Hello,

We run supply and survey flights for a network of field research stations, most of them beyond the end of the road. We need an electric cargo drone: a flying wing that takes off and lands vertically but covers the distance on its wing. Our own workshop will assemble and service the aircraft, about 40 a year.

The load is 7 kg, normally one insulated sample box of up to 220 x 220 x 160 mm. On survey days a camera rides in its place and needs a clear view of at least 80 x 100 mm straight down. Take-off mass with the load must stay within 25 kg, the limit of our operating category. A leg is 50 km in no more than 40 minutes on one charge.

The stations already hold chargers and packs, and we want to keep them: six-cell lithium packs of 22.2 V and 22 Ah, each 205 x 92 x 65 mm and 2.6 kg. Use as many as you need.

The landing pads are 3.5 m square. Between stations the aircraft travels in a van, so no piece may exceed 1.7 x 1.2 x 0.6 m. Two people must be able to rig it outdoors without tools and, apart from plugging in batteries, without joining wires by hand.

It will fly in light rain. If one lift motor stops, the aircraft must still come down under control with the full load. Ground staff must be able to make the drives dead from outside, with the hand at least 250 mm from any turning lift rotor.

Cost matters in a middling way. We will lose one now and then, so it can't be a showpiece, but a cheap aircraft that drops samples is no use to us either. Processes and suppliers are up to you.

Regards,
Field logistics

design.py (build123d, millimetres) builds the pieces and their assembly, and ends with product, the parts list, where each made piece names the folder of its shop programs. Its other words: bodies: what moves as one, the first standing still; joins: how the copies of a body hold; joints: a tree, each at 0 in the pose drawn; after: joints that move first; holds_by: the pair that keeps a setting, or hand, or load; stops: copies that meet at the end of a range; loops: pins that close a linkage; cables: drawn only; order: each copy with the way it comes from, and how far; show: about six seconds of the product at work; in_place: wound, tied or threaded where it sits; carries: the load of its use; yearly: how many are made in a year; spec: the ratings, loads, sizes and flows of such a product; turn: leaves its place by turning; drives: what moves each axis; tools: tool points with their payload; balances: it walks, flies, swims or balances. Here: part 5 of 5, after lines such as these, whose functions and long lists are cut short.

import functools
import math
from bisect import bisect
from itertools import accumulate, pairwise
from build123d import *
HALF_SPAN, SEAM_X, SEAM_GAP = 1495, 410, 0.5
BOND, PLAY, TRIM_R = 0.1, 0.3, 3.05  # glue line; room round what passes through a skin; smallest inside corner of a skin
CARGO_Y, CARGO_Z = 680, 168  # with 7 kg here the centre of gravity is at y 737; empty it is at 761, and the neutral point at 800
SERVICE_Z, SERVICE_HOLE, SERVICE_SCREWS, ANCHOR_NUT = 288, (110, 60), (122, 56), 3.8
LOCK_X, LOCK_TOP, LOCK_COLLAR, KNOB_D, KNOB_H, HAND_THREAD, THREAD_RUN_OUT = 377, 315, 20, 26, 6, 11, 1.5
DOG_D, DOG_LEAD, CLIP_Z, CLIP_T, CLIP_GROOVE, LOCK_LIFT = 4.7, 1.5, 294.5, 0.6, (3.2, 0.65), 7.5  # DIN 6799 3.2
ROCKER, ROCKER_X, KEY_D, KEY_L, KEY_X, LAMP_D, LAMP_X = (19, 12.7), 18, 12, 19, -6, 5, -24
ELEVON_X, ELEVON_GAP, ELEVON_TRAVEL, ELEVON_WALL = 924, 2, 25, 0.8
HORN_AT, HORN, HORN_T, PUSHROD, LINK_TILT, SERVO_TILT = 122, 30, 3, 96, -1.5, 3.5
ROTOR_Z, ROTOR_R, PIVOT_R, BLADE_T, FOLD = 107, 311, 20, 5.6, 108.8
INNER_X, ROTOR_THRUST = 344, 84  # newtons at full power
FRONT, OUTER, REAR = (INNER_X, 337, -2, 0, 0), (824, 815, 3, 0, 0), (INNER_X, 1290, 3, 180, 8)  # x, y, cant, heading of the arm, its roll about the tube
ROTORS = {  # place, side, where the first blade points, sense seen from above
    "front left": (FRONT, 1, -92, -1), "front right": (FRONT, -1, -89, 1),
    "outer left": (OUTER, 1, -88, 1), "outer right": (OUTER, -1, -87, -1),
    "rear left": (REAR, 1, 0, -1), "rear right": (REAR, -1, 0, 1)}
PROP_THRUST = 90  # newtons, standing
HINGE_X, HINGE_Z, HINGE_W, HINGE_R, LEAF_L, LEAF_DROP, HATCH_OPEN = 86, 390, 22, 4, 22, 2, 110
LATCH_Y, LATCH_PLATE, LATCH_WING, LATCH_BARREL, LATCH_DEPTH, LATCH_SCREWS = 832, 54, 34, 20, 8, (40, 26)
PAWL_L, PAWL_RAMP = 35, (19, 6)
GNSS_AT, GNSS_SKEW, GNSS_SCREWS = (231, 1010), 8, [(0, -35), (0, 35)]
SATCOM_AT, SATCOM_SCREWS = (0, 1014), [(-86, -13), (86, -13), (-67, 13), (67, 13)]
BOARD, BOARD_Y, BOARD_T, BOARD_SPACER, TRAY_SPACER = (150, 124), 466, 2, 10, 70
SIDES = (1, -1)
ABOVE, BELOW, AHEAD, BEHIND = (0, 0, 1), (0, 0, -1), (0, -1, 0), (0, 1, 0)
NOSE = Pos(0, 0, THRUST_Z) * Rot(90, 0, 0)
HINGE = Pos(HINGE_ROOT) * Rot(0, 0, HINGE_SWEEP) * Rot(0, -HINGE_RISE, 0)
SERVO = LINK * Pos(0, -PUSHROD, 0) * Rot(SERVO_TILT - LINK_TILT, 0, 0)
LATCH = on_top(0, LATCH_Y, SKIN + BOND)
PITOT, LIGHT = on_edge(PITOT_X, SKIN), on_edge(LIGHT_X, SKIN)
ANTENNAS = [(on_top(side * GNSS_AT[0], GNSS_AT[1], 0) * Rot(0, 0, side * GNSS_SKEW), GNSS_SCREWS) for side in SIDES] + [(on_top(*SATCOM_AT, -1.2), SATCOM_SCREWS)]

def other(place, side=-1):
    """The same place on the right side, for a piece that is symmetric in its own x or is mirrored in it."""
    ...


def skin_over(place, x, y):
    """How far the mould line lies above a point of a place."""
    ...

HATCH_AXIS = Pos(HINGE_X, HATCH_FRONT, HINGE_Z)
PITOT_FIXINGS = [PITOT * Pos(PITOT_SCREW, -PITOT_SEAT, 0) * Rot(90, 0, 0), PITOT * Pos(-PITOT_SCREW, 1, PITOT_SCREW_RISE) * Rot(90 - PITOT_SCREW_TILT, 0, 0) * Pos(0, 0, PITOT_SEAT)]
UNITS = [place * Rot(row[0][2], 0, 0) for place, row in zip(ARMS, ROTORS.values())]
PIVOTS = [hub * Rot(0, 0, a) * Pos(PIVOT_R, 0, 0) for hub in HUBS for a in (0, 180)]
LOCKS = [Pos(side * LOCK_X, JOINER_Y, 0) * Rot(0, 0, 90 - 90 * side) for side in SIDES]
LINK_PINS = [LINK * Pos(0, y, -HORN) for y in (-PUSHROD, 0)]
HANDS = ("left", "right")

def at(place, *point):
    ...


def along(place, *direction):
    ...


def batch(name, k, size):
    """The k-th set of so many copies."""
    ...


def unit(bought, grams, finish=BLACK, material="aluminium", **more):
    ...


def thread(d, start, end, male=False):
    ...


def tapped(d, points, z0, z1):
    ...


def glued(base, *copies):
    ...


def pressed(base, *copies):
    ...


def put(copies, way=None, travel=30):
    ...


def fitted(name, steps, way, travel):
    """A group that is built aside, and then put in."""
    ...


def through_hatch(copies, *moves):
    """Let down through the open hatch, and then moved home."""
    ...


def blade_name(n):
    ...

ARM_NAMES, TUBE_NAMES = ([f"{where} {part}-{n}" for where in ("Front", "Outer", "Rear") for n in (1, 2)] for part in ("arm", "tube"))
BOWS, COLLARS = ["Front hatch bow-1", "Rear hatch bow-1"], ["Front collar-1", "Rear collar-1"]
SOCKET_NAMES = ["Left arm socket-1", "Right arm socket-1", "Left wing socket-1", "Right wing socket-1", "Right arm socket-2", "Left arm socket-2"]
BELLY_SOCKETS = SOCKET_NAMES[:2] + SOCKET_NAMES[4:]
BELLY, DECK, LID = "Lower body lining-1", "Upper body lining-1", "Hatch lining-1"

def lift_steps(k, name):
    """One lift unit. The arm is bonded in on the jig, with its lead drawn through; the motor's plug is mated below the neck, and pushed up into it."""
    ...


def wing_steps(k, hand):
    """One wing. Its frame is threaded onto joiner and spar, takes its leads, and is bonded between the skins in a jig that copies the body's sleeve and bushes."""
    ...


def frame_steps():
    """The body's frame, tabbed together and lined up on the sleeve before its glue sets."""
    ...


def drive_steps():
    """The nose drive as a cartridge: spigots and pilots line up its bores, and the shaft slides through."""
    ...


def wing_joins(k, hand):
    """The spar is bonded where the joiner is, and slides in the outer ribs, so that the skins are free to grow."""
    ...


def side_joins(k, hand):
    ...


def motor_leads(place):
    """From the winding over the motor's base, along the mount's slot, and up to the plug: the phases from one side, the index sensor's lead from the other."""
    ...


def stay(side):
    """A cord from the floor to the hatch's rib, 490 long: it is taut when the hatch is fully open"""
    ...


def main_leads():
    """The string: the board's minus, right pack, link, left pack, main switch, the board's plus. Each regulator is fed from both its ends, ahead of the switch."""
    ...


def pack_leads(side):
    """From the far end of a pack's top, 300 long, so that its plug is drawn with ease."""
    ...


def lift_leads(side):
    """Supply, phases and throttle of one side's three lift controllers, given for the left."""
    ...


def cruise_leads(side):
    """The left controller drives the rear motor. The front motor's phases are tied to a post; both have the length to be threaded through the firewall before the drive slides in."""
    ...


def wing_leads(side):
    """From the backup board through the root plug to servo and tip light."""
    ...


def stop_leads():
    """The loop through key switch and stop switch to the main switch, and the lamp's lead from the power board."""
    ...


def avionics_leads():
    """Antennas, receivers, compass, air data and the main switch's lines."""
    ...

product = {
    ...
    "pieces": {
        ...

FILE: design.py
        "Main switch": unit("solid-state main switch 60 V 250 A, 500 A peak, with precharge, short-circuit trip, monitored enable loop, hold and off inputs and current sensor", 130),
        "Key switch": unit("sealed miniature key switch 12 mm", 9, "chrome", "zinc", threads=[thread(KEY_D, (0, 0, 0), (0, 0, -8), True)]),
        "Key nut": unit("thin nut M12 x 0.75, 14 across", 1, "chrome", "brass", threads=tapped(KEY_D, [(0, 0)], 0, 2)), "Live lamp": unit("sealed LED indicator 5 mm, red, 2 V 5 mA", 1, "#d02020 plastic", "PC"),
        "Backup cell": unit("lithium iron phosphate receiver battery 2S 6.6 V 1.45 Ah 10C with protection board and thermistor", 78, "#3060a0 plastic", "lithium iron phosphate"),
        "Cell strap": unit("hook-and-loop strap 20 mm", 2, material="webbing", flexible=True), "Compass": unit("three-axis magnetometer module 5 V 0.1 W", 6, material="ABS"),
        **{f"{name} antenna": unit(f"adhesive film dipole antenna {band} with coaxial lead", 3, material="PET") for name, band in (("Radio", "2.4 GHz"), ("Traffic", "1090 MHz"), ("Cellular", "LTE"))},
        "Controller plug": unit("keyed plug, 3 x 60 A and 6 signal contacts", 5, "#e8c020 plastic", "PA6"),
        "Regulator": unit("step-down regulator 18 to 60 V to 7.4 V 10 A, reverse-blocking, with 5 A fuse in its lead", 38), "Autopilot": unit("autopilot with inertial sensors and two barometers, 5 W", 78, "#e07820 plastic"),
        "Damper": unit("adhesive damping foam pad 3 mm", 2, material="foam"), "GNSS receiver": unit("dual RTK GNSS receiver 1 W", 40),
        "Radio": unit("radio, cellular and satellite modem 4 W", 55), "Traffic receiver": unit("ADS-B receiver 0.5 W", 25),
        "Airspeed sensor": unit("differential pressure airspeed sensor", 10, material="ABS"), "Pitot tube": unit("rainproof pitot tube", 14),
        "GNSS antenna": unit("GNSS patch antenna", 35, material="ABS", threads=[thread(3, (x, y, -0.2), (x, y, -9.2)) for x, y in GNSS_SCREWS]),
        "Satellite antenna": unit("satellite patch antenna", 60, material="ABS",
                                  threads=[thread(3, (x, y, top), (x, y, top - 9)) for x, y in SATCOM_SCREWS for top in [skin_over(ANTENNAS[2][0], x, y) - BOND]]),
        "Red light": unit("LED position and strobe light, red, 7.4 V 1 W", 4, "#d02020 plastic", "PC"), "Green light": unit("LED position and strobe light, green, 7.4 V 1 W", 4, "#1c5038 plastic", "PC"),
        "Root socket": unit("blind-mate socket with floating insert and potted back, 3 x 60 A and 12 signal contacts", 14, material="PA6"), "Root plug": unit("blind-mate plug with potted back, 3 x 60 A and 12 signal contacts", 12, material="PA6"),
        "Latch housing": unit("sealed quarter-turn latch with detents", 16, material="PA6"),
        "Latch spindle": unit("sealed quarter-turn latch with detents", 4, material="PA6", threads=tapped(3, [(0, 0)], -LATCH_DEPTH - 3.9, 5 - LATCH_DEPTH)),
        "Hatch gasket": unit("adhesive hollow D seal 6 x 4, silicone 30 Shore A", 16, "grey rubber", "silicone"), "Grommet": unit("slit rubber grommet 20 x 10", 1.2, "black rubber", "rubber"),
        "Board spacer": unit("hexagon spacer M3 x 10", 0.5, "aluminium", threads=tapped(3, [(0, 0)], 0, BOARD_SPACER)),
        "Tall spacer": unit("hexagon spacer M3 x 70, male and female", 5, "aluminium", threads=[thread(3, (0, 0, 0), (0, 0, -6), True), *tapped(3, [(0, 0)], TRAY_SPACER, TRAY_SPACER - 8)]),
        "Lead bush": unit("nylon cable bush 12 x 10 x 7", 0.2, material="PA6"), "Backup spacer": unit("spacer sleeve 6 x 3.2 x 5", 0.1, material="PA6"), **{name: unit("large washer M3, 9 x 0.8", 0.4, "zinc steel", "steel") for name in ("Pawl washer", "Anchor washer")},
        **{name: unit("bonded anchor nut M3, flange 10", 0.7, "zinc steel", "steel", threads=tapped(3, [(0, 0)], 0, ANCHOR_NUT)) for name in ("Service nut", "Anchor nut", "Ear nut", "Switch nut")},
        **{name: unit("friction hinge insert 6 x 22, knurled, 0.5 N m", 1.2, "stainless steel", "stainless steel") for name in ("Hinge barrel", "Hinge pin")},
        "Thrust shim": unit("hardened shim ring DIN 988 8 x 14 x 1", 0.8, "steel", "steel"), "Phase plug": unit("plug and socket, 3 x 60 A and 3 signal contacts", 8, "#e8c020 plastic", "PA6"),
        "Plug pad": unit("foam ring 34 x 6", 0.3, "black rubber", "foam"),
        **{name: unit("anti-spark battery connector with 10 mm contacts, 180 A, 400 A peak, and 4 signal contacts", 32, material="PA6") for name in ("Main socket", "Main plug")},
        "Antenna screw": {"bought": "ISO7380 M3x8", "finish": "white paint"}, "Lock ring": {"bought": "ORING 6x2", "material": "rubber EPDM"},
        **{name: {"bought": size} for size, names in {
            "NYLON M5": ("Blade washer",), "INSERT M3x4": ("Window insert", "Cover insert", "Wire insert"), "INSERT M6x8": ("Lock insert",),
            "BEARING 6000": ("Inner ring", "Outer ring"), "SWITCH rocker": ("Arming switch",)}.items() for name in names},
        **{name: {"bought": size, "finish": "stainless steel"} for size, names in {  # machine screws without a lock nut get medium threadlocker
            "ISO7380 M3x6": ("Neck screw", "Window screw", "Cover screw", "Spacer screw"),
            "ISO7380 M3x8": ("Pawl screw", "Anchor screw", "Shelf screw", "Controller screw", "Service screw", "Ear screw", "Switch screw", "Tray screw"),
            "ISO7380 M3x16": ("Backup screw",), "DIN6799 3.2": ("Screw clip",),
            "ISO4762 M2x10": ("Clevis screw",), "ISO4762 M3x12": ("Fin screw", "Ring screw", "Spinner screw"), "ISO4762 M3x20": ("Hub screw",),
            "ISO4762 M4x10": ("Motor screw", "Cruise screw"), "ISO4762 M4x12": ("Post screw",), "ISO4762 M4x16": ("Firewall screw",),
            "TAPPING 2.2x9.5": ("Latch screw",), "TAPPING 2.2x13": ("Hinge screw", "Pitot screw"), "TAPPING 2.9x9.5": ("Servo screw",),
            "ISO4032 M3": ("Pushrod nut",), "ISO10511 M2": ("Clevis nut",), "ISO10511 M3": ("Tray nut", "Backup nut"), "ISO10511 M4": ("Blade nut",), "ISO7040 M8": ("Propeller nut",),
            "ISO7089 M8": ("Propeller washer",), "ISO4026 M3x5": ("Wire screw",),
            "ISO2338 3x14": ("Drive pin",), "ROD M3x74": ("Pushrod",)}.items() for name in names}},
    "bodies": {
        "airframe": ["Lower body-1"],
        **{f"{name} rotor": [f"Lift bell-{k + 1}", f"Rotor hub-{k + 1}", f"Hub plate-{k + 1}", *batch("Hub screw", k, 2), *batch("Blade bolt", k, 2), *batch("Blade nut", k, 2), *batch("Blade washer", k, 4)]
           for k, name in enumerate(ROTORS)},
        **{f"{name} blade {n + 1}": [blade_name(2 * k + n)] for k, name in enumerate(ROTORS) for n in (0, 1)},
        # The cruise bells turn with the shaft, on which their clutches' rollers wedge; it runs on alone only if a motor fails
        "propeller": ["Nose shaft-1", "Thrust shim-1", "Drive pin-1", "Nose hub-1", "Propeller-1", "Propeller washer-1", "Propeller nut-1", "Spinner-1", *batch("Spinner screw", 0, 4),
                      *batch("Cruise bell", 0, 2), *batch("Sprag clutch", 0, 2), *batch("Inner ring", 0, 2)],
        **{f"{hand} elevon": [f"{hand.capitalize()} elevon-1", f"Hinge wire-{k + 1}", f"Wire insert-{k + 1}", f"Wire screw-{k + 1}"] for k, hand in enumerate(HANDS)},
        **{f"{hand} servo arm": [f"Servo arm-{k + 1}"] for k, hand in enumerate(HANDS)},
        **{f"{hand} pushrod": [f"Pushrod-{k + 1}", *batch("Pushrod nut", k, 2), *batch("Clevis", k, 2), *batch("Clevis screw", k, 2), *batch("Clevis nut", k, 2)] for k, hand in enumerate(HANDS)},
        "hatch": ["Hatch-1", LID, *batch("Hatch rib", 0, 2), *BOWS, "Left hatch leaf-1", "Right hatch leaf-1", "Hinge backer-1", *batch("Hinge screw", 1, 4), *batch("Hinge pin", 0, 2),
                  "Latch housing-1", "Latch backer-1", *batch("Latch screw", 0, 4)],
        "latch": ["Latch spindle-1", "Latch pawl-1", "Pawl washer-1", "Pawl screw-1"],
        **{f"{hand} wing lock": [f"Hand screw-{n}", f"Screw clip-{n}"] for n, hand in enumerate(HANDS, 1)}},
    # Glass tape backs the body's seam; fillets of adhesive tie the arm frames to the skins and close the hold's corners, and the grommets are filled with sealing putty
    "joins": [
        *[join for body in (BELLY, DECK) for join in glued(body, "Nose former-1", "Firewall-1", "Front beam-1", "Rear beam-1", "Pitot backer-1",
                                                           *[c for name in ("Bay wall", "Body rib", "Keel rib", "Tail former") for c in batch(name, 0, 2)])],
        *glued(BELLY, "Lower body-1", DECK, "Window frame-1", "Bulkhead-1", "Cargo stop-1"), *glued(DECK, "Upper body-1", "Front hatch frame-1", "Rear hatch frame-1"),
        *glued("Hatch gasket-1", "Front hatch frame-1", "Rear hatch frame-1"), *glued(LID, "Hatch-1", *BOWS, "Hinge backer-1"),
        *glued("Equipment floor-1", "Front beam-1", "Bulkhead-1", "Rear beam-1"), *glued("Rear beam-1", "GNSS receiver-1", "Radio-1", "Traffic receiver-1"),
        *glued("Bay wall-1", "Airspeed sensor-1"), *glued("Damper-1", "Avionics shelf-1", "Autopilot-1"), *glued("Pitot mast-1", "Pitot tube-1"),
        *glued("Firewall-1", "Nose leg socket-1", *batch("Firewall bush", 0, 4)), *glued("Nose leg-1", "Nose leg socket-1", "Nose foot-1"),
        *glued("Switch pod-1", "Lower left lining-1", "Live lamp-1"), ["Arming switch-1", "Switch pod-1", "snap"], *[["Cell strap-1", copy, "tie"] for copy in ("Backup cell-1", "Avionics shelf-1")],
        *[[plug, controller, "press"] for plug, controller in zip(batch("Controller plug", 0, 8), batch("Lift controller", 0, 6) + batch("Cruise controller", 0, 2))],
        *[join for k, hand in enumerate(HANDS) for join in (*wing_joins(k, hand), *side_joins(k, hand))],
        *pressed("Window frame-1", *batch("Window insert", 0, 4)), *glued("Front beam-1", *batch("Service nut", 0, 4)),
        *glued("Nose former-1", *batch("Ear nut", 0, 4)), *glued("Equipment floor-1", *batch("Switch nut", 0, 2)),
        *[join for k, tube in enumerate(TUBE_NAMES) for join in (*glued(tube, ARM_NAMES[k], SOCKET_NAMES[k]), *glued(f"Plug pad-{k + 1}", f"Phase plug-{k + 1}"), *pressed(f"Motor mount-{k + 1}", f"Plug pad-{k + 1}"))],
        *[join for n in (1, 2) for join in ([f"Outer ring-{n}", f"Carrier plate-{n}", "press"], [f"Sprag clutch-{n}", f"Cruise bell-{n}", "press"])],
        ["Drive pin-1", "Nose shaft-1", "press"]],
    "joints": [
        *[{"name": f"{name} rotor", "type": "hinge", "on": "airframe", "moves": f"{name} rotor", "at": at(place), "axis": along(place, 0, 0, ROTORS[name][3])} for name, place in zip(ROTORS, UNITS)],
        {"name": "propeller", "type": "hinge", "on": "airframe", "moves": "propeller", "at": at(NOSE), "axis": along(NOSE, 0, 0, 1)},
        *[joint for side, hand in zip(SIDES, HANDS) for axis in [along(other(HINGE, side), 1, 0, 0)] for joint in (
            {"name": f"{hand} elevon", "type": "hinge", "on": "airframe", "moves": f"{hand} elevon", "at": at(other(HINGE * Pos(HORN_AT, 0, 0), side)), "axis": axis, "range": [-ELEVON_TRAVEL, ELEVON_TRAVEL]},
            {"name": f"{hand} servo", "type": "hinge", "on": "airframe", "moves": f"{hand} servo arm", "at": at(other(SERVO, side)), "axis": axis},
            {"name": f"{hand} pushrod", "type": "hinge", "on": f"{hand} servo arm", "moves": f"{hand} pushrod", "at": at(other(LINK_PINS[0], side)), "axis": axis})],
        *[{"name": f"{name} fold {n + 1}", "type": "hinge", "on": f"{name} rotor", "moves": f"{name} blade {n + 1}", "at": at(PIVOTS[2 * k + n]), "axis": along(UNITS[k], 0, 0, 1),
           "range": [-FOLD, FOLD], "holds_by": [f"Blade washer-{4 * k + 2 * n + 1}", blade_name(2 * k + n)]} for k, name in enumerate(ROTORS) for n in (0, 1)],
        {"name": "hatch", "type": "hinge", "on": "airframe", "moves": "hatch", "at": at(HATCH_AXIS), "axis": [1, 0, 0], "range": [0, HATCH_OPEN], "after": {"latch": 90},
         "holds_by": ["Hinge pin-1", "Hinge barrel-1"]},
        {"name": "latch", "type": "hinge", "on": "hatch", "moves": "latch", "at": at(LATCH), "axis": along(LATCH, 0, 0, 1), "range": [0, 90], "holds_by": ["Latch spindle-1", "Latch housing-1"]},
        *[{"name": f"{hand} wing lock", "type": "screw", "on": "airframe", "moves": f"{hand} wing lock", "at": at(LOCKS[k], 0, 0, LOCK_TOP), "axis": list(ABOVE), "pitch": 1,
           "range": [0, 360 * LOCK_LIFT], "holds_by": [f"Lock ring-{k + 1}", f"Hand screw-{k + 1}"]} for k, hand in enumerate(HANDS)]],
    "stops": [
        *[{"joint": f"{name} fold {n + 1}", "at": side * FOLD, "between": [blade_name(2 * k + n), f"Rotor hub-{k + 1}"]} for k, name in enumerate(ROTORS) for n in (0, 1) for side in SIDES],
        *[{"joint": f"{hand} wing lock", "at": turn, "between": [f"{name}-{n}", f"Lock block-{n}"]} for n, hand in enumerate(HANDS, 1) for name, turn in (("Hand screw", 0), ("Screw clip", 360 * LOCK_LIFT))],
        # Fully open, the hatch also hangs in its two stays, which are among the cables
        {"joint": "hatch", "at": 0, "between": [LID, "Hatch gasket-1"]}, {"joint": "hatch", "at": HATCH_OPEN, "between": ["Left hatch leaf-1", "Left body leaf-1"]}],
    "loops": [{"between": [f"{hand} pushrod", f"{hand} elevon"], "at": at(other(LINK_PINS[1], side)), "axis": along(other(HINGE, side), 1, 0, 0)} for side, hand in zip(SIDES, HANDS)],
    "drives": [
        # 0.071 N m an ampere: 27 A rated, 38 A at 1700 W. A rotor then lifts 84 N at 4600 rpm; hover at 25 kg asks 51 N and 1.65 N m of the front pair.
        *[{"joint": f"{name} rotor", "by": [f"Lift stator-{k + 1}", f"Lift bell-{k + 1}"], "rated": 1.9, "peak": 2.7, "speed": 27600} for k, name in enumerate(ROTORS)],
        {"joint": "propeller", "by": ["Cruise stator-1", "Cruise bell-1"], "rated": 3, "peak": 4, "speed": 42000},  # both motors together, though one is named
        *[{"joint": f"{hand} elevon", "by": [f"Servo case-{k + 1}", f"Servo arm-{k + 1}"], "rated": 2.5, "peak": 3.5, "speed": 400} for k, hand in enumerate(HANDS)]],
    "tools": [{"on": "Floor-1", "at": [0, CARGO_Y, CARGO_Z], "payload_kg": 7}],
    "balances": True,
    "carries": [{"on": ["Floor-1"], "newtons": 69}],
    "cables": [*main_leads(), *[lead for side in SIDES for leads in (pack_leads, lift_leads, cruise_leads, wing_leads) for lead in leads(side)],
               *[lead for place in UNITS for lead in motor_leads(place)], *stop_leads(), *avionics_leads(), *[stay(side) for side in SIDES]],
    "order": [
        put("Lower body-1"), put(BELLY, ABOVE, 160),
        *fitted("window frame", [put("Window frame-1"), put(batch("Window insert", 0, 4), BELOW, 12)], ABOVE, 60),
        *fitted("body frame", frame_steps(), ABOVE, 250), *fitted("nose former", [put("Nose former-1"), put(batch("Ear nut", 0, 4), BEHIND, 15)], ABOVE, 60),
        put("Pitot backer-1", along(PITOT, 0, 1, 0), 20),
        *fitted("deck", [put("Upper body-1"), put(DECK, BELOW, 160), put("Front hatch frame-1", BELOW), put("Rear hatch frame-1", BELOW), put("Hatch gasket-1", ABOVE),
                         put([*batch("GNSS antenna", 0, 2), "Satellite antenna-1"], BELOW),
                         *[put(batch("Antenna screw", *span), along(place, 0, 0, 1), 15) for (place, _), span in zip(ANTENNAS, ((0, 2), (1, 2), (1, 4)))]], ABOVE, 180),
        put(COLLARS, ABOVE, 90), put(BELLY_SOCKETS, BELOW, 70), put("Window pane-1", BELOW), put(batch("Window screw", 0, 4), BELOW, 12),
        *fitted("nose drive", drive_steps(), AHEAD, 130), through_hatch(batch("Firewall screw", 0, 4), (0, 330, 0)), put(batch("Ear screw", 0, 4), AHEAD),
        through_hatch("Service cover-1", (0, 160, 0)), through_hatch(batch("Service screw", 0, 4), (0, 160, 0)),
        put("Power board-1", ABOVE, 200), put(batch("Tall spacer", 0, 4), ABOVE, 200),
        *fitted("avionics", [put("Avionics shelf-1"), put([*batch("Backup spacer", 0, 4), "Damper-1"], ABOVE), put(["Backup board-1", "Autopilot-1", "Backup cell-1"], ABOVE), put(batch("Backup screw", 0, 4), ABOVE),
                             put(batch("Backup nut", 0, 4), BELOW), {"put": ["Cell strap-1"], "in_place": "threaded"}], ABOVE, 150), put(batch("Shelf screw", 0, 4), ABOVE, 120),
        put("Nose leg-1", BELOW, 60), put("Nose foot-1", BELOW, 60), put("Fin-1", ABOVE, 100), put("Fin screw-1", (-1, 0, 0), 20),
        put("Pitot mast-1", along(PITOT, 0, -1, 0)), *[put(f"Pitot screw-{n}", along(place, 0, 0, 1), 16) for n, place in enumerate(PITOT_FIXINGS, 1)], put("Pitot tube-1", AHEAD),
        put("Inlet ring-1", AHEAD, 50), put(batch("Ring screw", 0, 2), AHEAD), put("Nose hub-1", AHEAD, 60), put("Propeller-1", AHEAD, 40), put("Propeller washer-1", AHEAD), put("Propeller nut-1", AHEAD),
        put("Spinner-1", AHEAD, 50), put(batch("Spinner screw", 0, 4), AHEAD, 60),
        *[{"put": [f"Pack-{k + 1}"], "path": [[0, 0, 20], [-side * 60, -40, 0], [0, 0, 180]]} for k, side in enumerate(SIDES)], {"put": batch("Pack strap", 0, 2), "in_place": "threaded"},
        *[through_hatch(f"Main plug-{k + 1}", (0, 25, 0), (-side * 40, 0, 0)) for k, side in enumerate(SIDES)], put(batch("Cargo strap", 0, 2), ABOVE, 220),
        *[put(batch(name, k, 2), (-side, 0, 0), 20) for name in ("Anchor washer", "Anchor screw") for k, side in enumerate(SIDES)],
        {"group": "hatch", "steps": [put("Hatch-1"), put(LID, BELOW, 60), put([*batch("Hatch rib", 0, 2), "Hinge backer-1", "Latch backer-1"], BELOW), put(BOWS, BELOW),
                          put(["Left hatch leaf-1", "Right hatch leaf-1"], ABOVE), put(batch("Hinge screw", 1, 4), ABOVE, 16),
                          put(["Latch housing-1", "Latch spindle-1"], along(LATCH, 0, 0, 1)), put(batch("Latch screw", 0, 4), along(LATCH, 0, 0, 1), 15),
                          *[put(copy, along(LATCH, 0, 0, -1), 15) for copy in ("Latch pawl-1", "Pawl washer-1", "Pawl screw-1")]]},
        {"put": ["@hatch"], "turn": {"at": at(LATCH, 0, PAWL_L - 7, -4), "axis": [1, 0, 0], "angle": -6}, "path": [[0, -20, 2.8], [0, 0, 80]]},
        put(["Left body leaf-1", "Right body leaf-1"], ABOVE), put(batch("Hinge screw", 0, 4), ABOVE, 16), *[put([f"Hinge barrel-{k + 1}", f"Hinge pin-{k + 1}"], (side, 0, 0)) for k, side in enumerate(SIDES)],
        *[step for k, hand in enumerate(HANDS) for step in wing_steps(k, hand)],
        *[step for k, name in enumerate(ROTORS) for step in lift_steps(k, name)]],
    "show": [
        {"move": {"latch": 90}, "seconds": 0.3}, {"move": {"hatch": HATCH_OPEN}, "seconds": 0.8}, {"move": {"hatch": 0}, "seconds": 0.7}, {"move": {"latch": 0}, "seconds": 0.3},
        {"light": True, "move": {f"{name} rotor": 720 for name in ROTORS}, "seconds": 1.5, "steady": True},
        {"move": {**{f"{name} rotor": 1440 + 90 * (row[0] == REAR) for name, row in ROTORS.items()}, "propeller": 720}, "seconds": 1.2, "steady": True},
        *[{"move": {"propeller": 720 + 360 * n, "left elevon": left, "right elevon": right}, "seconds": 0.5, "steady": True}
          for n, (left, right) in enumerate(((ELEVON_TRAVEL, ELEVON_TRAVEL), (-ELEVON_TRAVEL, ELEVON_TRAVEL), (ELEVON_TRAVEL, -ELEVON_TRAVEL), (0, 0)), 1)]],
    "spec": {"size": [2 * HALF_SPAN, 1590, 470], "grams": 17200, "volts": 44.4, "watts": 3400,
             "loads": [*[{"on": f"Lift stator-{n}", "newtons": ROTOR_THRUST, "way": list(ABOVE)} for n in (1, 3, 5)], {"on": "Propeller-1", "newtons": PROP_THRUST, "way": list(AHEAD)}]}}
